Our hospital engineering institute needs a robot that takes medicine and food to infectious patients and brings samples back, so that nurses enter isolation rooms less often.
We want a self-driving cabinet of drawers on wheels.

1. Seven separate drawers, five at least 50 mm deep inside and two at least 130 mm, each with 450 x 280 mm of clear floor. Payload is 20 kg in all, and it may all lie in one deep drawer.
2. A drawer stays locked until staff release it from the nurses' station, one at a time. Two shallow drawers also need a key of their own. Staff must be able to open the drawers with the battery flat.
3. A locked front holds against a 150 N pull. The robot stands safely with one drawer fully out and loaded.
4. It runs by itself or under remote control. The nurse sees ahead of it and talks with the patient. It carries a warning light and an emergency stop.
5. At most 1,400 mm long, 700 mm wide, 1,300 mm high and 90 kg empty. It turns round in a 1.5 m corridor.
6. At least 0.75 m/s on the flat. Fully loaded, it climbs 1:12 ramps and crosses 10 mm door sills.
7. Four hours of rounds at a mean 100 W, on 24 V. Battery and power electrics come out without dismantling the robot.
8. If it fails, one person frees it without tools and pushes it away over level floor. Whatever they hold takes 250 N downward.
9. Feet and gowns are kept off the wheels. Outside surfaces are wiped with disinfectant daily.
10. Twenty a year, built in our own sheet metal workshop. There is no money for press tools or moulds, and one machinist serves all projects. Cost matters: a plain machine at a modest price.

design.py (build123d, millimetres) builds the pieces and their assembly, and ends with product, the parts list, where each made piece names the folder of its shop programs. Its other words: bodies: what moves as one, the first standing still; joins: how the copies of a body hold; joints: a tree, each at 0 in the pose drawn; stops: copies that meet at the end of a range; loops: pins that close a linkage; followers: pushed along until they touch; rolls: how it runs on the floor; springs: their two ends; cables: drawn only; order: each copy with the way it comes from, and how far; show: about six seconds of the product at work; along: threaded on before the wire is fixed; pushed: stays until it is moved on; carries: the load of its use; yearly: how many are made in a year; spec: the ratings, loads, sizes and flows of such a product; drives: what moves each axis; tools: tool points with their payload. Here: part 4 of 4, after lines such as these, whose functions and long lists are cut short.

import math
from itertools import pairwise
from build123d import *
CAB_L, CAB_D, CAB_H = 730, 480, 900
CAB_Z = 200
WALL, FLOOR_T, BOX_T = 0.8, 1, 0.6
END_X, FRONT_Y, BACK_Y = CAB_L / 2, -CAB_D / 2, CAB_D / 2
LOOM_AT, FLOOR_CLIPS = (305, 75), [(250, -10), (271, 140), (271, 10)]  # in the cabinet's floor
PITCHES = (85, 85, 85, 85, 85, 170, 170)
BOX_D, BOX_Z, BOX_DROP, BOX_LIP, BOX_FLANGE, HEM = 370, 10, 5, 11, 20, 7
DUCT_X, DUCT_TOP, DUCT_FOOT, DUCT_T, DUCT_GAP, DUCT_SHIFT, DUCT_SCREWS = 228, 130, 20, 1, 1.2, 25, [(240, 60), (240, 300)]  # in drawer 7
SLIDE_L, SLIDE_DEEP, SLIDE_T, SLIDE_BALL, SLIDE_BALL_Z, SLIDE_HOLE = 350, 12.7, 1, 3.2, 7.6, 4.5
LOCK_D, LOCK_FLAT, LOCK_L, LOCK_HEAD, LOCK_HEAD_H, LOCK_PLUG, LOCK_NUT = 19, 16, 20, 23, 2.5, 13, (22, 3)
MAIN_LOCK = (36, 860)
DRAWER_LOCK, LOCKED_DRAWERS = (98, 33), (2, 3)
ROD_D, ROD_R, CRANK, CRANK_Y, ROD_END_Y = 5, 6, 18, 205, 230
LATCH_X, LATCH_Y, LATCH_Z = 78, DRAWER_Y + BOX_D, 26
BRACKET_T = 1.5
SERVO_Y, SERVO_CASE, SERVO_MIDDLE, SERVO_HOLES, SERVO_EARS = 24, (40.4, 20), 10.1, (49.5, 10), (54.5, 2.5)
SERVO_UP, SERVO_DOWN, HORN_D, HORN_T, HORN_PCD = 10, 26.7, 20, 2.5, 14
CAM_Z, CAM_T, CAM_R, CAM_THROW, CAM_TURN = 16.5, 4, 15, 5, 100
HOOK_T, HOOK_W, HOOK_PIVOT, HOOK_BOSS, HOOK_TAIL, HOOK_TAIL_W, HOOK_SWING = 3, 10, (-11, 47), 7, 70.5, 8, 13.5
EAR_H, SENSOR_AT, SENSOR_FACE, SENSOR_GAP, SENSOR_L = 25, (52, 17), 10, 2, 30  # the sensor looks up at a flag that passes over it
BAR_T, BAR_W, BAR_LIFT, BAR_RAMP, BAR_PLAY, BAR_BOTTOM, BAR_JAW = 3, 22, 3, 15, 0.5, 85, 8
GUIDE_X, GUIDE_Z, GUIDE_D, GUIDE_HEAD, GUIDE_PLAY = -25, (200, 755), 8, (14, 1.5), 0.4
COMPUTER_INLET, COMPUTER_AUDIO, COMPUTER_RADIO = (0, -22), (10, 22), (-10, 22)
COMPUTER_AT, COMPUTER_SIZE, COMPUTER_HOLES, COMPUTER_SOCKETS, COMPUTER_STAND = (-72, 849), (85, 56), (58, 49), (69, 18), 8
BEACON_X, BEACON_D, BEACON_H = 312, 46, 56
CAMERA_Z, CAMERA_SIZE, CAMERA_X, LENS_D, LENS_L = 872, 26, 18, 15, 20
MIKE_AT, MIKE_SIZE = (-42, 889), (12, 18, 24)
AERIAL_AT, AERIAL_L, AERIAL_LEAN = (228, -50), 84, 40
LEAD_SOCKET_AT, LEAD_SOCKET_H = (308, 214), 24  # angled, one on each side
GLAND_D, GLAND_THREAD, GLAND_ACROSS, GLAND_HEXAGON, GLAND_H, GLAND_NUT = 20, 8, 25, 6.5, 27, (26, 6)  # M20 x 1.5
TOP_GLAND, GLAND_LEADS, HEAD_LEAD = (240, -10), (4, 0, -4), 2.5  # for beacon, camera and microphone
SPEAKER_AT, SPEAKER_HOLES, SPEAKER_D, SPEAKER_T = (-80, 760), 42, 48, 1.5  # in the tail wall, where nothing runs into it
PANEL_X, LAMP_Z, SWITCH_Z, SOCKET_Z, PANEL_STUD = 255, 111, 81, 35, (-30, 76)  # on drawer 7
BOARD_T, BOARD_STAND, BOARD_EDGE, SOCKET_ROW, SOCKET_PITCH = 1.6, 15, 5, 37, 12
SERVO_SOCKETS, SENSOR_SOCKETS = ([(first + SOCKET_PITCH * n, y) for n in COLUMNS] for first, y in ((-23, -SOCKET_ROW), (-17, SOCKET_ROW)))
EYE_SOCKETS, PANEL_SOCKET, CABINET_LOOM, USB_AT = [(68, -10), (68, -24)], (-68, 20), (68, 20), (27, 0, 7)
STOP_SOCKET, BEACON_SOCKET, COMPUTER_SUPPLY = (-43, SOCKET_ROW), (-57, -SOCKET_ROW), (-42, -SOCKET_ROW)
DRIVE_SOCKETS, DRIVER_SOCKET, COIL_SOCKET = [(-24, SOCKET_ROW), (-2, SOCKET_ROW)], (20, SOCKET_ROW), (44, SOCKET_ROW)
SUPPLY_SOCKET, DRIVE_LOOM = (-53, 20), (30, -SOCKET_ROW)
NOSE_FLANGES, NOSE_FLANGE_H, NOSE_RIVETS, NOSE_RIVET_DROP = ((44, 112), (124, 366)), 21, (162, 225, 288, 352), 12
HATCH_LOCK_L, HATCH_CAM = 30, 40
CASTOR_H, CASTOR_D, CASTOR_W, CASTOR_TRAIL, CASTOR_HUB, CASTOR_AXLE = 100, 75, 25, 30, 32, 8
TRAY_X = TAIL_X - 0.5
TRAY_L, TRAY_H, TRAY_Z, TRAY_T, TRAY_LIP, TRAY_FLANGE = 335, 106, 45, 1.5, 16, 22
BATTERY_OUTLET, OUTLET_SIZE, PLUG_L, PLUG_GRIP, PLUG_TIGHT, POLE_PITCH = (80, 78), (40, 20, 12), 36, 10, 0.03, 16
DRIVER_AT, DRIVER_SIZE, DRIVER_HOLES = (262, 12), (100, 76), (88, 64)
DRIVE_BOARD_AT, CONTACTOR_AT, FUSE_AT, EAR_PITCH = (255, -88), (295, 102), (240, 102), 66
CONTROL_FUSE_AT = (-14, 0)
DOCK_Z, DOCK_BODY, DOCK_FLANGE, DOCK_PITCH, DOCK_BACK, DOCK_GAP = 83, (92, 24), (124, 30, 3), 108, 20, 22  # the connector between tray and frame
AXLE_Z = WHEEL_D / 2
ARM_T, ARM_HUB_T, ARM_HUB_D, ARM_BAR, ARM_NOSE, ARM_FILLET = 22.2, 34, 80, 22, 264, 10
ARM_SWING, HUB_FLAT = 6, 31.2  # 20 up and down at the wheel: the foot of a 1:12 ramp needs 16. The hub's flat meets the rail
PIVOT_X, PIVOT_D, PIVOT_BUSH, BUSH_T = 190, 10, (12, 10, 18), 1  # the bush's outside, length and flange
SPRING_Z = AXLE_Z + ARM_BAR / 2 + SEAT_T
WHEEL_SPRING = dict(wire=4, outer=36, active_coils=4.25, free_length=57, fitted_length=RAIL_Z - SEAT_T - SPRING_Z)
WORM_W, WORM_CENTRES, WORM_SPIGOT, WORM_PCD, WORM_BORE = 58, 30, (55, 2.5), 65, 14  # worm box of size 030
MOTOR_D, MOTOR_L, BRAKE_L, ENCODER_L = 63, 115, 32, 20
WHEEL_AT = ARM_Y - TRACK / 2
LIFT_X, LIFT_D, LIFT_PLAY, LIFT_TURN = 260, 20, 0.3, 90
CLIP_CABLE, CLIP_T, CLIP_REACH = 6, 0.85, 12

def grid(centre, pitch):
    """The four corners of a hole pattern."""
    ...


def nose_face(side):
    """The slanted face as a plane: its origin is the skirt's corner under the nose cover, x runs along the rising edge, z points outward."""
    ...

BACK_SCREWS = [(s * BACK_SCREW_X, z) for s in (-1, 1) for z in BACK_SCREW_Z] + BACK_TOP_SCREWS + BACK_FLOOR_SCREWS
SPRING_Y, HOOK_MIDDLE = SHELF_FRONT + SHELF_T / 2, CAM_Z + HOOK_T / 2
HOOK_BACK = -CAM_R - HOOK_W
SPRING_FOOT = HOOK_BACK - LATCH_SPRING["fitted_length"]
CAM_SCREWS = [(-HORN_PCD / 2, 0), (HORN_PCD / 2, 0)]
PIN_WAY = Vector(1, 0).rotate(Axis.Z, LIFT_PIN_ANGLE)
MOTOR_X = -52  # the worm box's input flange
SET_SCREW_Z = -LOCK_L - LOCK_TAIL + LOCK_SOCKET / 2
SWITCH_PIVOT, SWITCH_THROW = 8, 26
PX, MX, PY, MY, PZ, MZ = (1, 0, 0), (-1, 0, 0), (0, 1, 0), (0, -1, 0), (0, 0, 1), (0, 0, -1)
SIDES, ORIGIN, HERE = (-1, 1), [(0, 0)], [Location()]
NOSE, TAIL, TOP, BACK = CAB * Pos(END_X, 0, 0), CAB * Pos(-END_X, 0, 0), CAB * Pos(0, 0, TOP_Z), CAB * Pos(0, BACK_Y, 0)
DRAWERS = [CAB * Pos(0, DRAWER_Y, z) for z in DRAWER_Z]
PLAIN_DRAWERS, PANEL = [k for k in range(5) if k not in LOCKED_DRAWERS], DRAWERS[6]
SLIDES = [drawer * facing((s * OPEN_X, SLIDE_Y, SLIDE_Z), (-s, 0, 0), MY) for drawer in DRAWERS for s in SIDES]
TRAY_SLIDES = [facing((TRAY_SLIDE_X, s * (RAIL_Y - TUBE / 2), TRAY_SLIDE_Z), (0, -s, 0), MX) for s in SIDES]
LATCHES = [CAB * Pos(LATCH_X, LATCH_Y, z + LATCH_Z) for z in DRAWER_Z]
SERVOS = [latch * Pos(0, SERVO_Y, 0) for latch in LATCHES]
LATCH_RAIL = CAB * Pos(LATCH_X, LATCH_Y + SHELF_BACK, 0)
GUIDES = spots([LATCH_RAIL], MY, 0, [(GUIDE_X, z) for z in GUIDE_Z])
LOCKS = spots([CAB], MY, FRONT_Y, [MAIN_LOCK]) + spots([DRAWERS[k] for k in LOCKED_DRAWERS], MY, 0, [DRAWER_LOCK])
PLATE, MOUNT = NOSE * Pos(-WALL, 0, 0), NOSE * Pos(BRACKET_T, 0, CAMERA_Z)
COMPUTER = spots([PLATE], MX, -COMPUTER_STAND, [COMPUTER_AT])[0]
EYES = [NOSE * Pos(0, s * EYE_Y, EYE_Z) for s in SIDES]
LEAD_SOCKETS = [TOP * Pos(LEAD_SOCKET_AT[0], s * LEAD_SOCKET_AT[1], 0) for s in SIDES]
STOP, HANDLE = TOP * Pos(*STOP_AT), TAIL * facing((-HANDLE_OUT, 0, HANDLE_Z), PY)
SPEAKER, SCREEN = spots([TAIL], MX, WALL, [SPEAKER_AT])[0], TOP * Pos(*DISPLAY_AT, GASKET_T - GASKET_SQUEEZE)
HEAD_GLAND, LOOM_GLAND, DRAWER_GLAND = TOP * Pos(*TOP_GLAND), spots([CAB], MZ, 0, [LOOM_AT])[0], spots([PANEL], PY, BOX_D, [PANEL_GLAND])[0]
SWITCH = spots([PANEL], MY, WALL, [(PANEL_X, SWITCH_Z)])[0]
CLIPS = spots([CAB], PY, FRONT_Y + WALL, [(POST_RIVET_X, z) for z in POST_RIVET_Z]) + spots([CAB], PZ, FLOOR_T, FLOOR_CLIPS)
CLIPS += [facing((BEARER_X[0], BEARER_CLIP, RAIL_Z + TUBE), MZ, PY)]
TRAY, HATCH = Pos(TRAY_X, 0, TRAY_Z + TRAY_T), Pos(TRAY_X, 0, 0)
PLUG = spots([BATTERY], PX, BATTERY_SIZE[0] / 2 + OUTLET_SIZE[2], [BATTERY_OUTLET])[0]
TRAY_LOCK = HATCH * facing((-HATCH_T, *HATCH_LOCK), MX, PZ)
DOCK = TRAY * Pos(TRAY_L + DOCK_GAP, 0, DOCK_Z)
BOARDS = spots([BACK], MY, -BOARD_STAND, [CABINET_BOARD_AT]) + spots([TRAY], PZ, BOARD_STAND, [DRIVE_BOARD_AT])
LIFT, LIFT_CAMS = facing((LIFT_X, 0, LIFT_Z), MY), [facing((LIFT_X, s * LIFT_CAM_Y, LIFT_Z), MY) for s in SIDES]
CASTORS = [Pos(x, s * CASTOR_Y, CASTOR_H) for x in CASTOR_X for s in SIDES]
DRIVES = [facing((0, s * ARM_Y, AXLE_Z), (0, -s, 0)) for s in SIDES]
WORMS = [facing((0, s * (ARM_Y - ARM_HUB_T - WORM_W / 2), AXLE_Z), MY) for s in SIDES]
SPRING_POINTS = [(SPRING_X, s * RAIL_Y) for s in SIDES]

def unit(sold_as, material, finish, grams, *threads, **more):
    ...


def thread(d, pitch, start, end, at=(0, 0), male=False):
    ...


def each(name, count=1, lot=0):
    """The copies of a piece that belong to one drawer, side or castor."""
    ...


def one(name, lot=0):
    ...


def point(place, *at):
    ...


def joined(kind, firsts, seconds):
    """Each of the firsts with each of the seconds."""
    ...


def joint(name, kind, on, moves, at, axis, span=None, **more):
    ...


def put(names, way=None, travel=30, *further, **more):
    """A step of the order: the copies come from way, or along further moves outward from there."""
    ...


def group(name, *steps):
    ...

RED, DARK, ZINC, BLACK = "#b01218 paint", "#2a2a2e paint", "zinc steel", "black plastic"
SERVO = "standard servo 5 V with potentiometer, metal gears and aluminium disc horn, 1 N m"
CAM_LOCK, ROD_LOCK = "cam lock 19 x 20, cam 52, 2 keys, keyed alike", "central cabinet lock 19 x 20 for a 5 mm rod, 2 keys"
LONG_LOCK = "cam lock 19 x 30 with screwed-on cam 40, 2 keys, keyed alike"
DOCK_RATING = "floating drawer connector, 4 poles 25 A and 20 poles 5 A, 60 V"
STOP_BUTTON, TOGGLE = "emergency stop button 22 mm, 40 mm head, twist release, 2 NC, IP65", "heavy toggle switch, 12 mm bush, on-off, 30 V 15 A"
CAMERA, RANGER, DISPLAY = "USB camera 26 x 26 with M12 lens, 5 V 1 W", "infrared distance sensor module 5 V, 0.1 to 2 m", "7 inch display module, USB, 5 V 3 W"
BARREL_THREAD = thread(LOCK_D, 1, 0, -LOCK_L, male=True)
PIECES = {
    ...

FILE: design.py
    "Servo horn": unit(SERVO, "aluminium", "aluminium", 3, *[thread(3, 0.5, CAM_Z, CAM_Z - HORN_T, at) for at in CAM_SCREWS]),
    "Drawer sensor": unit("inductive proximity sensor M8, extended range 4 mm, 5 V, NPN", "brass", "nickel", 10, thread(8, 1, 0, -SENSOR_L, male=True)),
    "Drawer lock barrel": unit(CAM_LOCK, "zinc die-cast", "chrome", 21, BARREL_THREAD),
    "Drawer lock plug": unit(CAM_LOCK, "zinc die-cast", "chrome", 16), "Drawer lock cam": unit(CAM_LOCK, ZINC, ZINC, 15),
    "Hatch lock barrel": unit(LONG_LOCK, "zinc die-cast", "chrome", 29, thread(LOCK_D, 1, 0, -HATCH_LOCK_L, male=True)),
    "Hatch lock plug": unit(LONG_LOCK, "zinc die-cast", "chrome", 24), "Hatch lock cam": unit(LONG_LOCK, ZINC, ZINC, 12),
    "Main lock barrel": unit(ROD_LOCK, "zinc die-cast", "black paint", 21, BARREL_THREAD), "Main lock key": unit(ROD_LOCK, "brass", "nickel", 7),
    "Main lock plug": unit(ROD_LOCK, "zinc die-cast", "black paint", 28,
                           {"male": False, "d": 4, "pitch": 0.7, "from": [0, -LOCK_PLUG / 2, SET_SCREW_Z], "to": [0, -ROD_D / 2, SET_SCREW_Z]}),
    "Battery": unit("LiFePO4 battery 25.6 V 20 Ah with protection board, thermistor and 50 A outlet", "abs", BLACK, 4500),
    "Battery plug": unit("two-pole battery plug 50 A, keyed, finger-safe", "pc", "red plastic", 40),
    "Dock socket": unit(f"{DOCK_RATING}, socket half", "pa6, glass-filled", BLACK, 85), "Dock plug": unit(f"{DOCK_RATING}, pin half", "pa6, glass-filled", BLACK, 80),
    "Motor driver": unit("two-channel brushed motor driver 24 V, 2 x 20 A, 40 A peak, PWM and direction inputs", "aluminium", "black paint", 260),
    "Contactor": unit("DC contactor 24 V coil, 50 A", "pa6", BLACK, 180), "Fuse block": unit("two-way fuse block with 30 A and 5 A fuses, 58 V", "pa6", BLACK, 60),
    "Main switch": unit(TOGGLE, "brass", "nickel", 21, thread(12, 1, 0.5, 12, male=True)), "Switch lever": unit(TOGGLE, "brass", "chrome", 5.5),
    "Power lamp": unit("red LED pilot light 24 V for an 8 mm hole", "brass", "red plastic", 9, thread(8, 0.75, 0, -12, male=True)),
    "Charge socket": unit("keyed 3-pole panel socket, M12, 60 V 5 A", "pa6", BLACK, 4, thread(12, 1, 0, -10, male=True)),
    "Stop button body": unit(STOP_BUTTON, "pa6", BLACK, 14, thread(22, 1.5, -13, 0, male=True)),
    "Stop button head": unit(STOP_BUTTON, "pa6", "red plastic", 14), "Stop button contacts": unit(STOP_BUTTON, "pa6", "grey plastic", 28),
    "Beacon": unit("LED beacon 46 mm, 24 V 2 W, red, M12x1 stud, lead at the side", "pc", "#d01018 plastic", 45, thread(12, 1, 0, -8, male=True)),
    "Camera": unit(CAMERA, "abs", "#e07818 plastic", 22, thread(3, 0.5, 0, 7),
                   {"male": False, "d": 12, "pitch": 0.5, "from": [CAMERA_SIZE / 2, 0, CAMERA_SIZE / 2], "to": [CAMERA_SIZE / 2 - 7, 0, CAMERA_SIZE / 2]}),
    "Camera lens": unit(CAMERA, "aluminium", BLACK, 7, thread(12, 0.5, 0, -6, male=True)),
    "Microphone": unit("USB microphone module 5 V", "abs", "white plastic", 7),
    "Obstacle sensor board": unit(RANGER, "FR4", "green plastic", 3), "Obstacle sensor": unit(RANGER, "abs", BLACK, 11),
    "Lead socket": unit("M8 panel socket with angled plug, 3 poles, 30 V 3 A", "pa6", "#8a1414 plastic", 9, thread(8, 0.75, 0, -8, male=True)),
    "Aerial": unit("Wi-Fi aerial 2.4 GHz, hinged, with bulkhead socket", "tpe", "dark grey plastic", 9, thread(6, 0.75, 0, -8, male=True)),
    "Display": unit(DISPLAY, "abs", BLACK, 280), "Display glass": unit(DISPLAY, "glass", "#101418 plastic", 60),
    "Loudspeaker": unit("loudspeaker 2 inch, square frame, 8 ohm 3 W", "steel", BLACK, 110),
    "Computer": unit("single-board computer 85 x 56 with 4 USB sockets, Wi-Fi, audio amplifier, heat sink and 9 to 36 V supply board, 24 V 7 W", "FR4", "green plastic", 90),
}

ALL, NAMED_SIDES = range(len(PITCHES)), list(enumerate(("right", "left")))
BOXES = each("Shallow drawer", 5) + ["Deep drawer-1", "Panel drawer-1"]
FRONTS = [one("Lock drawer front", LOCKED_DRAWERS.index(k)) if k in LOCKED_DRAWERS else one("Shallow drawer front", PLAIN_DRAWERS.index(k)) for k in range(5)]
FRONTS += ["Deep drawer front-1", "Panel drawer front-1"]
ON_DRAWER = {k: [one("Drawer lock barrel", n), one("Lock nut", n + 1)] for n, k in enumerate(LOCKED_DRAWERS)}
ON_DRAWER[6] = [one(name) for name in ("Power lamp", "Lamp nut", "Main switch", "Switch nut", "Charge socket", "Socket nut", "Front screw", "Front nut", "Wiring duct",
                                       "Drawer gland", "Gland nut")] + each("Duct nut", 2) + each("Duct screw, thread lock", 2)
TRAY_LOT = len(PITCHES)  # the tray's slides come after the drawers'
RAILS, WALLS = each("Frame rail", 2), ["Tail panel-1", "Nose panel-1"]

BODIES = {"frame": RAILS}
for n, side in NAMED_SIDES:
    BODIES[f"{side} arm"] = [one("Swing arm", n), one("Gearmotor", n), *each("Pivot bush", 2, n), *each("Bearing outer ring", 2, n), *each("Gearmotor screw", 4, n),
                             one("Spring seat", 2 + n), one("Lower seat screw", n), one("Seat nut", n)]
    BODIES[f"{side} wheel"] = [*[one(name, n) for name in ("Axle", "Axle clip", "Gearmotor output", "Wheel sleeve", "Wheel centre", "Wheel tyre",
                                                           "Axle end plate", "Wheel screw, thread lock")],
                               *each("Bearing inner ring", 2, n), *each("Axle key", 2, n)]
for n in range(len(CASTORS)):
    BODIES[f"castor {n + 1}"], BODIES[f"castor wheel {n + 1}"] = each("Castor fork", 1, n), each("Castor wheel", 1, n)
for k in ALL:
    BODIES[f"tail slide {k + 1}"], BODIES[f"nose slide {k + 1}"] = ([rail] for rail in each("Slide middle rail", 2, k))
    BODIES[f"drawer {k + 1}"] = [BOXES[k], FRONTS[k], one("Drawer rib", k), one("Strike", k), one("Sensor flag", k), one("Drawer pull", k), one("Pull rivet", k),
                                 *each("Flange rivet", 2, k), *each("Slide drawer rail", 2, k), *each("Drawer rivet", 4, k), *ON_DRAWER.get(k, [])]
    BODIES[f"cam {k + 1}"] = [one("Servo horn", k), one("Latch cam", k), *each("Cam screw, thread lock", 2, k)]
    BODIES[f"hook {k + 1}"] = [one("Latch hook", k), one("Hook bush", k)]
for n, k in enumerate(LOCKED_DRAWERS):
    BODIES[f"lock {k + 1}"] = [one("Drawer lock plug", n), one("Drawer lock cam", n)]
BODIES |= {"main lock": ["Main lock plug-1", "Rod set screw, thread lock-1", "Lock rod-1"], "key": ["Main lock key-1"], "release bar": ["Release bar-1"],
           "stop button": ["Stop button head-1"], "switch lever": ["Switch lever-1"], "hatch lock": ["Hatch lock plug-1", "Hatch lock cam-1"],
           "wheel lift": ["Lift shaft-1", "Lift pedal-1", *each("Lift cam", 2), *each("Lift pin", 2), *each("Lift wave washer", 2)]}
BODIES["right tray slide"], BODIES["left tray slide"] = ([rail] for rail in each("Slide middle rail", 2, TRAY_LOT))
BODIES["power tray"] = [*[one(name) for name in ("Power tray", "Hatch", "Hatch lock barrel", "Hatch lock nut", "Battery", "Battery plug", "Battery strap", "Motor driver",
                                                 "Contactor", "Fuse block", "Dock socket", "Drive board")],
                        *[copy for name, count in (("Hatch rivet", 4), ("Tray rivet", 4), ("Strap pad", 2), ("Strap nut", 2), ("Strap screw, thread lock", 2), ("Unit nut", 8),
                                                   ("Unit screw, thread lock", 8), ("Dock nut", 2), ("Dock screw, thread lock", 2)) for copy in each(name, count)],
                        *each("Board standoff", 4, 1), *each("Board screw", 4, 1), *each("Standoff screw", 4, 1), *each("Slide drawer rail", 2, TRAY_LOT)]

JOINS = [
    # MIG fillets on the frame
    *joined("weld", RAILS, each("Bearer tube", 2) + each("Tail tube", 2)), ["Bearer tube-2", "Dock bracket-1", "weld"], ["Lift shaft-1", "Lift pedal-1", "weld"],
    *[[one("Frame rail", n), copy, "weld"] for n in (0, 1) for copy in (one("Outer cheek", n), one("Inner cheek", n), one("Skirt stay", n), *each("Castor bracket", 4)[n::2])],
    # TIG seams on hood, gusset and handle
    *joined("weld", ["Deck-1"], ["Tail skirt-1", "Right skirt-1", "Left skirt-1", "Nose cover-1"]),
    *joined("weld", ["Right skirt-1", "Left skirt-1"], ["Tail skirt-1", "Nose skirt-1", "Nose cover-1"]),
    ["Right skirt-1", "Seam strap-1", "weld"], ["Left skirt-1", "Seam strap-2", "weld"],
    *joined("weld", ["Nose cover-1"], ["Gusset foot-1"]), *joined("weld", ["Gusset strip-1"], each("Gusset cheek", 2)),
    *joined("weld", ["Handle tube-1"], ["Left handle bracket-1", "Right handle bracket-1"]),
    # Spot welds on the laps of cabinet and drawers, TIG tacks where edges butt
    *joined("weld", WALLS, ["Cabinet floor-1", "Top panel-1", *each("Lock rail", 2)]), ["Back panel-1", "Latch rail-1", "weld"], ["Tail panel-1", "Handle beam-1", "weld"],
    *[[wall, upright, "weld"] for n, wall in enumerate(WALLS) for upright in each("Slide upright", 2, n)],
    *[join for k in ALL for join in joined("weld", [BOXES[k]], [FRONTS[k], one("Drawer rib", k), one("Strike", k), one("Sensor flag", k)])],
    # Clinch nuts, rivet nuts, bushes, bearings, pins and caps
    *joined("press", ["Power tray-1"], each("Strap nut", 2) + each("Unit nut", 8) + each("Dock nut", 2)), *joined("press", ["Dock bracket-1"], each("Dock nut", 2, 1)),
    *joined("press", ["Wiring duct-1"], each("Duct nut", 2)), ["Battery-1", "Battery plug-1", "press"], *[[one("Latch hook", k), one("Hook bush", k), "press"] for k in ALL],
    *joined("press", ["Latch rail-1"], each("Guide nut", 2)), *joined("press", ["Gusset foot-1"], each("Foot nut", 4)), ["Gusset strip-1", "Gusset nut-1", "press"],
    *joined("press", ["Computer plate-1"], each("Plate nut", 4) + each("Mount nut", 3) + each("Computer standoff", 4)),
    *[join for n, wall in enumerate(WALLS) for join in joined("crimp", [wall], each("Back rivet nut", 4, n))],
    *joined("crimp", ["Top panel-1"], each("Back rivet nut", 2, 4)), *joined("crimp", ["Cabinet floor-1"], each("Back rivet nut", 2, 5)),
    *joined("press", ["Handle tube-1"], each("Handle cap", 2)), *joined("glue", ["Battery strap-1"], each("Strap pad", 2)),
    ["Tail panel-1", "Loudspeaker film-1", "glue"], ["Left skirt-1", "Pedal label-1", "glue"],
    *[join for n in (0, 1) for join in (
        [one("Skirt stay", n), one("Stay nut", n), "press"], [one("Frame rail", n), one("Seat rivet nut", n), "crimp"],
        *joined("press", [one("Lift pin", n)], ["Lift shaft-1", one("Lift cam", n)]),
        *joined("crimp", [one("Tail tube", n)], each("Deck rivet nut", 4, n)), *joined("crimp", [one("Bearer tube", n)], each("Cabinet rivet nut", 2, n)),
        *joined("press", [one("Swing arm", n)], each("Pivot bush", 2, n)), *joined("press", [one("Axle", n)], each("Bearing inner ring", 2, n)))],
]

JOINTS = [
    *[j for n, side in NAMED_SIDES for j in (
        joint(f"{side} arm", "hinge", "frame", f"{side} arm", point(DRIVES[n], PIVOT_X, 0, ARM_T / 2), PY, (-ARM_SWING, ARM_SWING)),
        joint(f"{side} wheel", "hinge", f"{side} arm", f"{side} wheel", point(DRIVES[n], 0, 0, WHEEL_AT), PY))],
    *[j for n, place in enumerate(CASTORS, 1) for j in (
        joint(f"castor {n}", "hinge", "frame", f"castor {n}", point(place), PZ),
        joint(f"castor wheel {n}", "hinge", f"castor {n}", f"castor wheel {n}", point(place, -CASTOR_TRAIL, 0, CASTOR_D / 2 - CASTOR_H), PY))],
    *[j for k in ALL for j in (
        joint(f"cam {k + 1}", "hinge", "frame", f"cam {k + 1}", point(SERVOS[k], 0, 0, CAM_Z), MZ, (0, CAM_TURN)),
        joint(f"hook {k + 1}", "hinge", "frame", f"hook {k + 1}", point(LATCHES[k], *HOOK_PIVOT, HOOK_MIDDLE), MZ, (0, HOOK_SWING)),
        joint(f"tail slide {k + 1}", "slide", "frame", f"tail slide {k + 1}", point(SLIDES[2 * k], 0, 0, SLIDE_BALL_Z), MY, (0, SLIDE_L / 2),
              after={f"cam {k + 1}": CAM_TURN, f"nose slide {k + 1}": SLIDE_L / 2}),
        joint(f"nose slide {k + 1}", "slide", "frame", f"nose slide {k + 1}", point(SLIDES[2 * k + 1], 0, 0, SLIDE_BALL_Z), MY, (0, SLIDE_L / 2), after={f"cam {k + 1}": CAM_TURN}),
        joint(f"drawer {k + 1}", "slide", f"nose slide {k + 1}", f"drawer {k + 1}", point(SLIDES[2 * k + 1], 0, 0, SLIDE_BALL_Z), MY, (0, SLIDE_L / 2), after={f"cam {k + 1}": CAM_TURN}))],
    *[joint(f"lock {k + 1}", "hinge", f"drawer {k + 1}", f"lock {k + 1}", point(LOCKS[n + 1]), MY, (0, 90), holds_by=[one("Drawer lock plug", n), one("Drawer lock barrel", n)])
      for n, k in enumerate(LOCKED_DRAWERS)],
    joint("wheel lift", "hinge", "frame", "wheel lift", point(LIFT), MY, (0, LIFT_TURN), holds_by=["Lift wave washer-1", "Outer cheek-1"]),
    joint("hatch lock", "hinge", "power tray", "hatch lock", point(TRAY_LOCK), MX, (0, 90), holds_by=["Hatch lock plug-1", "Hatch lock barrel-1"]),
    joint("right tray slide", "slide", "frame", "right tray slide", point(TRAY_SLIDES[0], 0, 0, SLIDE_BALL_Z), MX, (0, SLIDE_L / 2), after={"hatch lock": 90, "left tray slide": SLIDE_L / 2}),
    joint("left tray slide", "slide", "frame", "left tray slide", point(TRAY_SLIDES[1], 0, 0, SLIDE_BALL_Z), MX, (0, SLIDE_L / 2), after={"hatch lock": 90}),
    joint("power tray", "slide", "left tray slide", "power tray", point(TRAY_SLIDES[1], 0, 0, SLIDE_BALL_Z), MX, (0, SLIDE_L / 2), after={"hatch lock": 90},
          comes_out=True),  # once the slides' release levers are pressed
    joint("main lock", "hinge", "frame", "main lock", point(LOCKS[0]), MY, (0, 90), holds_by=["Main lock plug-1", "Main lock barrel-1"]),
    joint("key", "slide", "main lock", "key", point(LOCKS[0]), MY, (0, 16), comes_out=True),
    joint("release bar", "slide", "frame", "release bar", point(GUIDES[0]), PZ, (0, CRANK)),
    joint("stop button", "slide", "frame", "stop button", point(STOP), MZ, (0, 5), holds_by=["Stop button head-1", "Stop button body-1"]),
    joint("main switch", "hinge", "drawer 7", "switch lever", point(SWITCH, 0, 0, SWITCH_PIVOT), PZ, (0, SWITCH_THROW), holds_by=["Switch lever-1", "Main switch-1"]),
]


def drive_steps(n, side):
    out, inward = (0, SIDES[n], 0), (0, -SIDES[n], 0)
    (outer, inner), (wheel_key, worm_key), bushes = zip(each("Bearing inner ring", 2, n), each("Bearing outer ring", 2, n)), each("Axle key", 2, n), each("Pivot bush", 2, n)
    return [
        group(f"{side} axle", put(one("Axle", n)), put(list(outer), out, 90), put(list(inner), inward, 80), put(worm_key, PX)),
        group(f"{side} drive", put(one("Swing arm", n)), put(bushes[0], out), put(bushes[1], inward), put(f"@{side} axle", inward, 110),
              put(one("Spring seat", 2 + n), PZ), put(one("Lower seat screw", n), PZ, 50), put(one("Seat nut", n), MZ),
              put([one("Gearmotor", n), one("Gearmotor output", n)], inward, 80), put(each("Gearmotor screw", 4, n), out, 60), put(one("Axle clip", n), MX, 15, (0, -20 * SIDES[n], 0)),
              put(one("Wheel sleeve", n), out, 80), put(wheel_key, PX), put([one("Wheel centre", n), one("Wheel tyre", n)], out, 70),
              put(one("Axle end plate", n), out), put(one("Wheel screw, thread lock", n), out)),
        put(one("Spring seat", n), MZ, 130), put(one("Upper seat screw, thread lock", n), MZ, 140), put(one("Wheel spring", n), MZ, 130),
        put(f"@{side} drive", MZ, 200), put(one("Pivot bolt", n), out, 150), put(one("Pivot nut", n), inward, 40)]


def board_steps(n, name, front, back, *further):
    return [group(f"board {n + 1}", put(one(name)), put(each("Board standoff", 4, n), back), put(each("Board screw", 4, n), front)),
            put(f"@board {n + 1}", front, *further), put(each("Standoff screw", 4, n), back)]


def slide(n):
    """What stays on cabinet or frame of a slide."""
    return [one(name, n) for name in ("Slide cabinet rail", "Slide buffer", "Slide middle rail")]


def latch_steps(k):
    return [group(f"hook {k + 1}", put(one("Latch hook", k)), put(one("Hook bush", k), PZ), put(one("Hook pin", k), MZ), put(one("Hook clip", k), MX)),
            group(f"latch {k + 1}", put(one("Latch bracket", k)), put([one("Servo", k), one("Servo horn", k)], PZ, 80), put(each("Servo screw, thread lock", 4, k), PZ, 60),
                  put(one("Hook spring", k), PX, 5, (0, 0, 40)), put(f"@hook {k + 1}", PX, 5, (0, 0, 60)), put(one("Pin screw, thread lock", k), MZ, 50),
                  put(one("Latch cam", k), PZ, 50), put(each("Cam screw, thread lock", 2, k), PZ, 50), put(one("Drawer sensor", k), PZ, 60),
                  put(one("Sensor nut", 2 * k), PZ, 60), put(one("Sensor nut", 2 * k + 1), MZ, 40))]


def drawer_steps(k):
    rails, rivets = each("Slide drawer rail", 2, k), each("Drawer rivet", 4, k)
    steps = [put(BOXES[k]), put(one("Drawer rib", k), MZ), put(one("Strike", k), PZ, 160), put(one("Sensor flag", k), PY), put(FRONTS[k], MY),
             put(one("Drawer pull", k), MY), put([one("Pull rivet", k), *each("Flange rivet", 2, k)], PY, 20, (0, 0, 40)),
             put(rails[0], MX), put(rails[1], PX), put(rivets[:2], PX, 20, (0, 0, 150)), put(rivets[2:], MX, 20, (0, 0, 150))]
    if k in LOCKED_DRAWERS:
        n = LOCKED_DRAWERS.index(k)
        steps += [put([one("Drawer lock barrel", n), one("Drawer lock plug", n)], MY, 50), put(one("Lock nut", n + 1), PY, 30, (0, 0, 70)),
                  put(one("Drawer lock cam", n), PY, 10, (0, 0, 70))]
    if k == 6:
        steps += [put(["Power lamp-1", "Charge socket-1"], MY, 50), put(["Lamp nut-1", "Socket nut-1", "Front screw-1"], PY, 30, (0, 0, 150)),
                  put(["Main switch-1", "Switch lever-1"], PY, 12.5, (2.5, 0, 0), (0, 40, 0), (0, 0, 150)), put("Switch nut-1", MY, 12, (-3, 0, 0), (0, -30, 0)),
                  put("Front nut-1", MY), put("Drawer gland-1", PY), put("Gland nut-1", MY, 20, (0, 0, 150)),
                  group("duct", put("Wiring duct-1"), put(each("Duct nut", 2), PZ, 20, (100, 0, 0))), put("@duct", PZ, 5, (-DUCT_SHIFT, 0, 0), (0, 0, 160)),
                  put(each("Duct screw, thread lock", 2), MZ)]
    return group(f"drawer {k + 1}", *steps)


OUT = (0, -CAB_D, 0)  # through the drawers' opening
# Frame, hood, cabinet, back and drawers are each welded and coated before anything is screwed or riveted to them.
# For service the power tray runs out of the tail, and the drives drop out underneath. The back's leads are plugged and unplugged from the front, with the drawers out.
# The drawers go in last; each pushes its hook aside on the ramp, as it does whenever it is shut.
ORDER = [
    put(RAILS), put(each("Bearer tube", 2) + each("Tail tube", 2), PZ), put([*each("Castor bracket", 4), "Dock bracket-1"], MZ, 60),
    put(each("Outer cheek", 2) + each("Inner cheek", 2), MZ, 80), put(each("Dock nut", 2, 1), PX),
    *[step for n, side in NAMED_SIDES for step in (group(f"{side} stay", put(one("Skirt stay", n)), put(one("Stay nut", n), (0, -SIDES[n], 0), 10, (0, 0, -30))),
                                                   put(f"@{side} stay", PZ, 80))],
    put(each("Seat rivet nut", 2), MZ, 100), put(each("Deck rivet nut", 8) + each("Cabinet rivet nut", 4), PZ),
    *[put([one(name, n) for name in ("Castor plate", "Castor fork", "Castor wheel")], MZ, 60) for n in range(len(CASTORS))],
    *[put(each("Castor bolt", 16)[n::2], MZ, 18, (0, 30 * s, 0), (0, 0, -100)) for n, s in enumerate(SIDES)], put(each("Castor nut", 16), PZ, 100),
    put(each("Lift cam", 2), MZ, 120), put(each("Lift wave washer", 2), MZ, 120), group("pedal", put("Lift shaft-1"), put("Lift pedal-1", PY)),
    put("@pedal", PY, 560), put(each("Lift pin", 2), (-PIN_WAY.X, 0, -PIN_WAY.Y), 120),
    *[step for n in (0, 1) for step in (put(slide(2 * TRAY_LOT + n), (0, -SIDES[n], 0), 30, (0, 0, -100)), put(each("Rail rivet", 2, n), (0, -SIDES[n], 0), 40, (0, 0, -100)))],
    put("Dock plug-1", MX, 50, (0, 0, -100)), put(each("Dock screw, thread lock", 2, 1), MX, 30, (0, 0, -100)),
    *[step for n, side in NAMED_SIDES for step in drive_steps(n, side)],
    put("Cable clip-8", MZ, 10, (30, 0, 0), (0, 0, -150)), put("Bearer rivet-1", MZ, 15, (30, 0, 0), (0, 0, -150)),
    group("power tray", put("Power tray-1"), put(each("Strap nut", 2) + each("Unit nut", 8), MZ), put(each("Dock nut", 2), MX, 20, (0, 0, 50)),
          *[step for n, s in enumerate(SIDES) for step in (put(one("Slide drawer rail", 2 * TRAY_LOT + n), (0, s, 0)), put(each("Tray rivet", 2, n), (0, -s, 0), 20, (0, 0, 40)))],
          put("Hatch-1", MX), put(each("Hatch rivet", 4), MX), put(["Hatch lock barrel-1", "Hatch lock plug-1"], MX, 60),
          put("Hatch lock nut-1", PX, 40, (0, 0, 70)),
          put(["Motor driver-1", "Contactor-1", "Fuse block-1"], PZ, 130), put(each("Unit screw, thread lock", 8), PZ, 130), *board_steps(1, "Drive board", PZ, MZ, 130),
          put("Dock socket-1", PX, 50), put(each("Dock screw, thread lock", 2), PX),
          put("Battery-1", PZ, 130), put(each("Strap pad", 2), PZ), put("Battery strap-1", PZ, 130), put(each("Strap screw, thread lock", 2), PZ, 140),
          put("Battery plug-1", PX, 15, (0, 0, 70))),
    put("@power tray", MX, 420), put("Hatch lock cam-1", PX, 3, (0, 0, 80)),
    group("foot", put("Gusset foot-1"), put(each("Foot nut", 2), PY, 8, (0, 0, 40)), put(each("Foot nut", 2, 1), MY, 8, (0, 0, 40))),
    group("hood", put("Deck-1"), put("Nose cover-1", PZ, 60), put("Tail skirt-1", MZ), put(["Right skirt-1", "Left skirt-1"], MZ, 60), put("Nose skirt-1", MZ, 60), put("@foot", PZ),
          *[step for n, s in enumerate(SIDES) for step in (put(one("Seam strap", n), tuple(-nose_face(s).z_dir), 30, (0, 0, -60)),
                                                           put([*each("Nose rivet", len(NOSE_RIVETS), n), one("Seam rivet", n)], tuple(nose_face(s).z_dir)))]),
    put("@hood", PZ, 180), put(each("Deck screw", 8), PZ, 80), put("Skirt screw-1", MY), put("Skirt screw-2", PY), put("Pedal label-1", PY), put(each("Spacer", 2) + each("Front spacer", 2), PZ, 60),

    group("latch rail", put("Latch rail-1"), put(each("Guide nut", 2), PY)),
    group("tail wall", put("Tail panel-1"), put("Handle beam-1", MZ, CAB_H), put(each("Slide upright", 2), PX, 60)),
    group("nose wall", put("Nose panel-1"), put(each("Slide upright", 2, 1), MX, 60)),
    group("lock rod", put("Lock rod-1"), put("Rod bracket-1", MY, 420)),
    group("computer", put("Computer plate-1"), put(each("Plate nut", 4) + each("Mount nut", 3), MX), put(each("Computer standoff", 4), PX),
          put("Computer-1", MX), put(each("Computer screw", 4), MX)),
    group("head", put("Head bracket-1"), put("Beacon-1", PZ), put("Beacon nut-1", MZ, 60)),
    group("camera", put("Camera mount-1"), put(["Camera-1", "Camera lens-1"], PZ), put("Camera screw-1", MZ)),
    group("handle", put("Handle tube-1"), put("Right handle bracket-1", MY, 80), put("Left handle bracket-1", PY, 80), put("Handle cap-1", MY), put("Handle cap-2", PY)),
    *[step for k in ALL for step in latch_steps(k)],
    group("cabinet", put("Cabinet floor-1"), put("@tail wall", PZ, 80), put("@nose wall", PZ, 30, (60, 0, 0)), put("Top panel-1", PZ, 80), put(each("Lock rail", 2), MY, 60),
          put(each("Back rivet nut", len(BACK_SCREWS)), PY),
          put(each("Cable clip", 4), PY, 35, (-60, 0, 0), OUT), put(each("Clip rivet", 4), MY),
          put(each("Cable clip", 7)[4:], PZ, 120, OUT), put(each("Floor rivet", 3), PZ, 120, OUT),
          put("Floor gland-1", MZ), put("Gland nut-2", PZ, 120, OUT), put("Top gland-1", PZ), put("Gland nut-3", MZ, 80, OUT),
          put(each("Middle spacer", 2), MZ), put(each("Spacer screw, thread lock", 2), PZ, 120, OUT),
          put("Toothed disc-1", PX), put("Disc screw-1", PX), put("Disc nut-1", MX, 70, OUT),
          put("@computer", MX, 3, (0, -8, -15), (-70, 0, 0), (0, 0, -80), OUT), put(each("Plate screw", 4), PX),
          put("@head", PX, 3, (0, 0, 80)), put("@camera", PX), put(each("Mount screw", 2), PX, 60),
          put("Microphone-1", PX), put("Microphone screw-1", PX),
          put(each("Sensor bracket", 2), PX), put(each("Sensor bracket screw", 4), PX, 50), put(each("Sensor bracket nut", 4), MX, 70, OUT),
          *[put([one("Obstacle sensor board", n), one("Obstacle sensor", n)], PX) for n in (0, 1)],
          put(each("Obstacle sensor screw", 4), PZ, 160), put(each("Obstacle sensor nut", 4), MZ, 60),
          put([*each("Lead socket", 2), "Aerial-1"], PZ, 90), put([*each("Lead socket nut", 2), "Aerial nut-1"], MZ, 80, OUT),
          put("Display gasket-1", PZ, 110), put(["Display-1", "Display glass-1"], PZ, 110), put(each("Display screw", 4), PZ, 110), put(each("Display nut", 4), MZ, 80, OUT),
          put("Loudspeaker-1", PX, 80, OUT), put(each("Loudspeaker screw", 4), MX), put(each("Loudspeaker nut", 4), PX, 80, OUT), put("Loudspeaker film-1", MX),
          put(["Stop button body-1", "Stop button head-1"], PZ), put("Stop button nut-1", MZ, 80, OUT), put("Stop button contacts-1", MZ, 80, OUT),
          put("@handle", MX), put(each("Handle screw", 4), MX, 120), put(each("Handle nut", 4), PX, 70, (0, 0, -40), OUT),
          put(["Main lock barrel-1", "Main lock plug-1", "Main lock key-1"], MY, 50), put("Lock nut-1", PY, 40, (0, 0, -60), OUT),
          put("@lock rod", PY, 10, (0, 0, -30), (0, CAB_D, 0)), put("Rod set screw, thread lock-1", MZ, 50, OUT),
          put(each("Rod bracket screw", 2), PZ, 110), put(each("Rod bracket nut", 2), MZ, 80, OUT),
          *[step for k in ALL for n in (0, 1) for step in (put(slide(2 * k + n), MY, 400), put(each("Upright rivet", 2, 2 * k + n), (-SIDES[n], 0, 0), 40, OUT))]),
    put("@cabinet", PZ, 80), put(each("Cabinet washer", 4)[::2], PZ, 45, (0, 15, 75), OUT), put(each("Cabinet washer", 4)[1::2], PZ, 120, OUT),
    put(each("Cabinet screw, thread lock", 4), PZ, 120, OUT),
    group("gusset", put("Gusset strip-1"), put("Gusset nut-1", PX, 8, (0, 40, 0)), put("Gusset cheek-1", MY), put("Gusset cheek-2", PY)),
    put("@gusset", PZ, 60, (300, 0, 0)), put("Gusset screw-1", MX, 80, OUT),
    *[step for n, s in enumerate(SIDES) for step in (put(one("Foot washer", n), (0, s, 0), 320), put(each("Foot screw", 2, n), (0, s, 0), 320))],
    group("back", put("Back panel-1"), put("@latch rail", MY), put("Release bar-1", MY), put(each("Guide bush", 2), MY), put(each("Guide screw, thread lock", 2), MY),
          *[step for k in ALL for step in (put(f"@latch {k + 1}", MY, 100), put(each("Bracket rivet", 2, k), MY, 100))], *board_steps(0, "Cabinet board", MY, PY, 100)),
    put("@back", PY, 55, (0, 0, 35), (0, 100, 0)), put(each("Back screw", len(BACK_SCREWS)), PY, 80),
    *[step for k in ALL[::-1] for step in (drawer_steps(k), put(f"@drawer {k + 1}", MY, 450))],
]

def cable(d, finish, *corners):
    """Straight runs between the corners, and bends of 3.3 diameters' radius. After a body's name the cable goes on with that body."""
    body, route = "frame", []
    for corner in corners:
        if isinstance(corner, str):
            body = corner
        else:
            route.append((body, Vector(corner)))
    ways = [(b - a).normalized() for (_, a), (_, b) in pairwise(route)]
    stations = [(*route[0], ways[0])]
    for (body, corner), (a, b) in zip(route[1:], pairwise(ways)):
        run = 3.3 * d * math.tan(math.radians(a.get_angle(b)) / 2)
        stations += [(body, corner - a * run, a), (body, corner + b * run, b)]
    stations.append((*route[-1], ways[-1]))
    return {"d": d, "finish": finish, "through": [[body, [round(c, 2) for c in at], [round(c, 4) for c in way]] for body, at, way in stations]}


def plug(frame, at, height, out, shift=0):
    """The end of a cable on a socket, and its first corner, out from the same frame."""
    return [point(frame, at[0] + shift, at[1], z) for z in (height, out)]


def from_board(at, y):
    """The end of a cable on the cabinet board, and its first corner at a depth y in the cabinet."""
    return plug(BOARDS[0], at, BOARD_T, BOARDS[0].position.Y - y)


def latch_leads(k):
    servo = [point(SERVOS[k], SERVO_MIDDLE + SERVO_CASE[0] / 2, 0, 5 - SERVO_DOWN)]
    sensor = plug(LATCHES[k], SENSOR_AT, SENSOR_FACE - SENSOR_L, SENSOR_FACE - SENSOR_L - 14)
    leads = []
    for finish, start, socket in (("#c06020 plastic", servo, SERVO_SOCKETS[k]), (LEAD, sensor, SENSOR_SOCKETS[k])):
        _, y, z = start[-1]
        end, corner = from_board(socket, y)
        leads.append(cable(2.5, finish, *start, (corner[0], y, z), corner, end))
    return leads


def on_tray(d, finish, *corners):
    return cable(d, finish, "power tray", *corners)


def to_dock(d, finish, start, y, rise=0):
    """From a socket on the tray up to the connector's height, across to its pole at y, and into its back."""
    x, start_y, z = *start[:2], DOCK.position.Z + rise
    return on_tray(d, finish, start, (x, start_y, z), *[(x, y, z)] * (abs(y - start_y) > d), (TRAY_X + TRAY_L - DOCK_BACK, y, z))


def motor_leads(n, side):
    """Each goes to its arm in a U, which gives with the arm's swing."""
    s, y, axis, encoder = SIDES[n], abs(WORMS[n].position.Y), AXLE_Z + WORM_CENTRES, MOTOR_X - 6 - MOTOR_L - BRAKE_L - ENCODER_L / 2
    (x, _, z), arm, output = DOCK_OUT, f"{side} arm", point(DRIVER, 29, 14 * s, 28)
    return [to_dock(6, LEAD, output, output[1]), to_dock(4, GREY, point(BOARDS[1], *DRIVE_SOCKETS[n], BOARD_T), (-12, -22)[n], 6),
            cable(6, LEAD, (x, 18 * s, z), (-20, 18 * s, z), arm, (-20, 62 * s, axis), (-85, 62 * s, axis), (-85, s * (y - MOTOR_D / 2), axis)),
            cable(4, GREY, (x, 36 * s, z), (-125, 36 * s, z), arm, (-125, 78 * s, axis), (encoder, 78 * s, axis), (encoder, s * (y - 22), axis))]


def to_computer(d, finish, socket, out, *corners):
    """A cable that ends in one of the computer's USB sockets."""
    return cable(d, finish, *corners, *plug(COMPUTER, grid((0, 0), COMPUTER_SOCKETS)[socket], 16, out)[::-1])


def eye_leads(n):
    (x, y, z), (socket_x, socket_y, top) = point(EYES[n], 10, 0, BOARD_T + 16), point(LEAD_SOCKETS[n])
    (end, corner), level = from_board(EYE_SOCKETS[n], 204), (1033, 1050)[n]
    lane = (corner[0] + 26 + 10 * n, *corner[1:])
    return [cable(3.5, "#e06a28 plastic", (x, y, z), (x + 10, y, z + 30), (END_X + 4, socket_y, CAB_Z + CAB_H + 3), (socket_x + 34, socket_y, top + LEAD_SOCKET_H),
                  (socket_x + 18, socket_y, top + LEAD_SOCKET_H)),
            cable(3, GREY, end, corner, lane, (*lane[:2], level), *[(socket_x, 150, level)] * (n == 0), (socket_x, socket_y, level), (socket_x, socket_y, top - 8))]


def through_top(n, under):
    """The corners of a lead that passes the top's gland: below it at a height, then over it."""
    x, y, z = point(HEAD_GLAND, 0, GLAND_LEADS[n], GLAND_H + 10)
    return [(x, y, under), (x, y, z), (x + 22, y - 5 * n, z)]


LEAD, GREY, PLUS = "black rubber", "grey plastic", "red plastic"
DRIVER, CONTACTOR, FUSE = (TRAY * Pos(*at) for at in (DRIVER_AT, CONTACTOR_AT, FUSE_AT))
STUD, DOCK_OUT, LOOM_IN = 14, point(DOCK, DOCK_BACK, 0, 0), from_board(CABINET_LOOM, 195)
IN_POST, LOOP, ON_FLOOR, UNDER_BEARER = (point(CLIPS[n], CLIP_REACH, 0, CLIP_CABLE / 2 + CLIP_T + 0.05) for n in (0, 4, 6, 7))
PANEL_OUT, PANEL_IN, SWITCH_BACK = from_board(PANEL_SOCKET, 190), point(DRAWER_GLAND), point(SWITCH, 0, 0, -24)
FUSE_IN, DRIVER_MINUS, PLUS_POLE, MINUS_POLE = point(FUSE, 0, -STUD, 32), point(DRIVER, -29, 14, 28), *(point(PLUG, s * POLE_PITCH / 2, 0, PLUG_L) for s in (1, -1))
USB_OUT, BEACON_OUT, STOP_OUT, STOP_IN = point(BOARDS[0], *USB_AT), from_board(BEACON_SOCKET, 203), from_board(STOP_SOCKET, 205), point(STOP, 10, 0, -40)
HEAD_Z = CAB_Z + CAB_H + BRACKET_T

# Rails:   battery 25.6 V 20 Ah -> plug, the isolator -> 30 A fuse, 80 mm on -> contactor -> motor driver, 32 A peak, in 6 and 4 mm2. Neither pole is tied to the body.
#          5 A fuse -> drive board -> dock -> loom -> cabinet board -> main switch on drawer 7 -> back to both boards, 24 V 2.5 A in all.
#          The cabinet board feeds the computer, 0.5 A, and the lamp. Drawing the tray out parts the dock, so that the contactor drops.
#          Charger, 29.6 V 3 A -> socket -> 4 A fuse and diode on the cabinet board, so that the socket is dead -> the switch's battery side.
#          The charger's plug ties the socket's third pin to minus; while it does, the drives aren't switched on.
#          5 V 3 A from each board's converter: the drive board's for the encoders, the cabinet board's for the sensors and one servo at a time, 2 A.
# Motors:  one driver channel each, 8 A rated, 16 A peak, in 2 x 1.5 mm2 through the dock; the drive board gives each channel PWM and direction.
# Brakes:  one output of the drive board, 0.8 A together, in the 6-core leads of the encoders, whose A tracks lie on interrupt pins. Contactor coil: its other output, 0.2 A.
#          The drive board measures the battery's voltage, so that the robot goes home before the pack cuts out.
# Stop:    the button's contacts feed both outputs through the loom: the contactor drops and the brakes close. The pedal then frees the robot for pushing.
# Cabinet: each servo, drawer sensor and obstacle sensor, the beacon, the stop button and the computer's supply have a socket of their own on the cabinet board.
#          It releases a drawer only while all others are shut. The 8-core loom links the boards' serial ports.
#          The computer's four USB sockets take the cabinet board's module, camera, microphone and display; loudspeaker and aerial have their own. There is no fan.
CABLES = [
    on_tray(6, PLUS, PLUS_POLE, (*FUSE_IN[:2], PLUS_POLE[2]), FUSE_IN),
    on_tray(6, LEAD, MINUS_POLE, (DRIVER_MINUS[0], *MINUS_POLE[1:]), (*DRIVER_MINUS[:2], MINUS_POLE[2]), DRIVER_MINUS),
    on_tray(4.5, PLUS, *plug(FUSE, (0, STUD), 32, 70), *plug(CONTACTOR, (0, STUD), 50, 70)[::-1]),
    on_tray(4.5, PLUS, *plug(CONTACTOR, (0, -STUD), 50, 98), *plug(DRIVER, (-29, -14), 28, 98)[::-1]),
    on_tray(3, PLUS, *plug(FUSE, CONTROL_FUSE_AT, 32, 56), *plug(BOARDS[1], (SUPPLY_SOCKET[0], SUPPLY_SOCKET[1] + 2), BOARD_T, 41)[::-1]),
    on_tray(3, LEAD, *plug(DRIVER, (-29, 0), 28, 48), point(BOARDS[1], SUPPLY_SOCKET[0] + 24, SUPPLY_SOCKET[1] - 2, 33),
            *plug(BOARDS[1], (SUPPLY_SOCKET[0], SUPPLY_SOCKET[1] - 2), BOARD_T, 33)[::-1]),
    on_tray(3, GREY, *plug(DRIVER, (0, -34), 18, 46), *plug(BOARDS[1], DRIVER_SOCKET, BOARD_T, 31)[::-1]),
    on_tray(3, LEAD, *plug(CONTACTOR, (15, 0), 42, 62), *plug(BOARDS[1], COIL_SOCKET, BOARD_T, 47)[::-1]),
    *[lead for n, side in NAMED_SIDES for lead in motor_leads(n, side)],
    to_dock(CLIP_CABLE, LEAD, point(BOARDS[1], *DRIVE_LOOM, BOARD_T), -38, -6),
    cable(CLIP_CABLE, LEAD, DOCK_OUT, (-120, 0, DOCK_OUT[2]), (0, *UNDER_BEARER[1:]), (LOOM_AT[0], *UNDER_BEARER[1:]), (*LOOM_AT, 150), (*LOOM_AT, 240),
          (*LOOM_IN[1][:2], 240), *LOOM_IN[::-1]),
    cable(CLIP_CABLE, LEAD, *PANEL_OUT, (*PANEL_OUT[1][:2], LOOP[2]), (PANEL_OUT[1][0], -60, LOOP[2]), (LOOP[0], -60, LOOP[2]),
          "nose slide 7", (LOOP[0], 208, LOOP[2]), (LOOP[0], 208, PANEL_IN[2]),  # the loop rolls out under the drawer, half as far as the drawer goes
          "drawer 7", (PANEL_IN[0], 60, PANEL_IN[2]), (SWITCH_BACK[0], -100, SWITCH_BACK[2]), SWITCH_BACK),
    cable(3, LEAD, "drawer 7", *plug(SWITCH, (9, 0), -24, -40), *plug(SWITCH, (0, SOCKET_Z - SWITCH_Z), WALL - 14, -40)[::-1]),
    cable(2, LEAD, "drawer 7", *plug(SWITCH, (-9, 0), -24, -36), *plug(SWITCH, (0, LAMP_Z - SWITCH_Z), WALL - 18, -36)[::-1]),
    *[lead for k in ALL for lead in latch_leads(k)],
    cable(4, "yellow plastic", *STOP_OUT, (*STOP_OUT[1][:2], STOP_IN[2]), (STOP_OUT[1][0], *STOP_IN[1:]), STOP_IN),
    cable(4, PLUS, *from_board(COMPUTER_SUPPLY, 195), (188, 195, 540), (188, 195, 1071), *plug(COMPUTER, COMPUTER_INLET, 12, 62)[::-1]),
    to_computer(5, LEAD, 0, 60, USB_OUT, (ON_FLOOR[0], *USB_OUT[1:]), (ON_FLOOR[0], 184, USB_OUT[2]), (ON_FLOOR[0], 184, ON_FLOOR[2]), (ON_FLOOR[0], -30, ON_FLOOR[2]),
                (IN_POST[0], -120, ON_FLOOR[2]), (*IN_POST[:2], ON_FLOOR[2]), (*IN_POST[:2], 1040), (IN_POST[0], -190, 1040), (296, -160, 1040)),
    cable(HEAD_LEAD, LEAD, *BEACON_OUT, (*BEACON_OUT[1][:2], 1038), *through_top(0, 1038), (274, 0, HEAD_Z + 6), (BEACON_X - BEACON_D / 2, 0, HEAD_Z + 6)),
    to_computer(HEAD_LEAD, LEAD, 2, 90, point(MOUNT, CAMERA_X - 6, -8, CAMERA_SIZE), point(MOUNT, CAMERA_X - 6, -8, 39), (345, -28, HEAD_Z + 3), (290, -28, HEAD_Z + 3),
                *through_top(1, 1058)[::-1]),
    to_computer(HEAD_LEAD, LEAD, 3, 90, point(NOSE, BRACKET_T, MIKE_AT[0], MIKE_AT[1] + 15.5), (290, MIKE_AT[0], HEAD_Z + 3), *through_top(2, 1040)[::-1]),
    *[lead for n in (0, 1) for lead in eye_leads(n)],
    cable(2, LEAD, *plug(TOP, AERIAL_AT, -8, -40), *plug(COMPUTER, COMPUTER_RADIO, 8, 40)[::-1]),
    to_computer(4, LEAD, 1, 130, *plug(SCREEN, (0, 0), -18, -46)),
    cable(2.5, PLUS, point(SPEAKER, 0, -20, -26), point(SPEAKER, 0, -75, -26), (-300, SPEAKER_AT[0] + 20, 1033), (200, SPEAKER_AT[0] + 20, 1033),
          *plug(COMPUTER, COMPUTER_AUDIO, 8, 36)[::-1]),
]


def drawn_out(k, share):
    return {f"{name} {k + 1}": share * SLIDE_L / 2 for name in ("nose slide", "tail slide", "drawer")}


SHOW = [{"move": {"roll": 600}, "seconds": 1.4}, {"light": True, "seconds": 0.1}, {"move": {"cam 1": CAM_TURN}, "seconds": 0.2}]
for k in ALL:
    SHOW += [{"move": drawn_out(k, 1), "seconds": 0.35},
             {"move": {f"cam {k + 1}": 0, **drawn_out(k, 0), **({f"cam {k + 2}": CAM_TURN} if k + 1 in ALL else {})}, "seconds": 0.35}]

product = {
    "name": "Hospital care assistive robot",
    "yearly": 20,
    "pieces": PIECES,
    "bodies": BODIES,
    "joins": JOINS,
    "joints": JOINTS,
    "stops": [*[{"joint": f"{side} arm", "at": at, "between": [one("Swing arm", n), one(stop, n)]}
                for n, side in NAMED_SIDES for at, stop in ((ARM_SWING, "Frame rail"), (-ARM_SWING, "Lift cam"))],
              *[{"joint": "wheel lift", "at": at, "between": ["Lift cam-1", "Frame rail-1"]} for at in (0, LIFT_TURN)],
              *[{"joint": f"drawer {k + 1}", "at": 0, "between": [one("Slide drawer rail", 2 * k + 1), one("Slide buffer", 2 * k + 1)]} for k in ALL]],
    "loops": [{"type": "slot", "between": ["release bar", "main lock"], "at": point(LATCH_RAIL, MAIN_LOCK[0] - LATCH_X, -(BAR_T + GUIDE_PLAY) / 2, MAIN_LOCK[1] - CRANK),
               "axis": list(PY), "along": list(PX)}],
    "followers": [*[f for k in ALL for f in ({"joint": f"hook {k + 1}", "between": [one("Latch hook", k), one("Latch cam", k), "Release bar-1", one("Strike", k)], "toward": -1},
                                             {"joint": f"drawer {k + 1}", "between": [BOXES[k], one("Latch cam", k)], "pushed": True})],
                  *[{"joint": f"{side} arm", "between": [one("Swing arm", n), one("Lift cam", n)], "pushed": True} for n, side in NAMED_SIDES]],
    "springs": [*[{"copy": one("Wheel spring", n), "from": [f"{side} arm", [*SPRING_POINTS[n], SPRING_Z]],
                   "to": ["frame", [*SPRING_POINTS[n], SPRING_Z + WHEEL_SPRING["fitted_length"]]]} for n, side in NAMED_SIDES],
                *[{"copy": one("Hook spring", k), "from": ["frame", point(LATCHES[k], SPRING_FOOT, SPRING_Y, HOOK_MIDDLE)],
                   "to": [f"hook {k + 1}", point(LATCHES[k], HOOK_BACK, SPRING_Y, HOOK_MIDDLE)]} for k in ALL]],
    "rolls": {"along": list(PX), "wheels": [*[[f"{side} wheel", one("Wheel tyre", n)] for n, side in NAMED_SIDES],
                                            *[[f"castor wheel {n + 1}", one("Castor wheel", n)] for n in range(len(CASTORS))]]},
    "drives": [*[{"joint": f"{side} wheel", "by": [one("Gearmotor", n), one("Gearmotor output", n)], "rated": 9, "peak": 18, "speed": 600, "brake": True} for n, side in NAMED_SIDES],
               *[{"joint": f"cam {k + 1}", "by": [one("Servo", k), one("Servo horn", k)], "rated": 0.35, "peak": 1, "speed": 300} for k in ALL]],
    "tools": [{"on": "Deep drawer-1", "at": point(DRAWERS[5], 0, BOX_D / 2, BOX_Z + BOX_T), "payload_kg": 20}],
    "carries": [{"on": ["Deep drawer-1"], "newtons": 200}],
    "cables": CABLES,
    "order": ORDER,
    "show": SHOW,
    "spec": {"grams": 81000, "volts": 24, "watts": 100, "run_hours": 4,
             "loads": [*[{"on": one("Drawer pull", k), "newtons": 150, "way": list(MY)} for k in (0, 5)], {"on": "Handle tube-1", "newtons": 250, "way": list(MZ)}]},
}
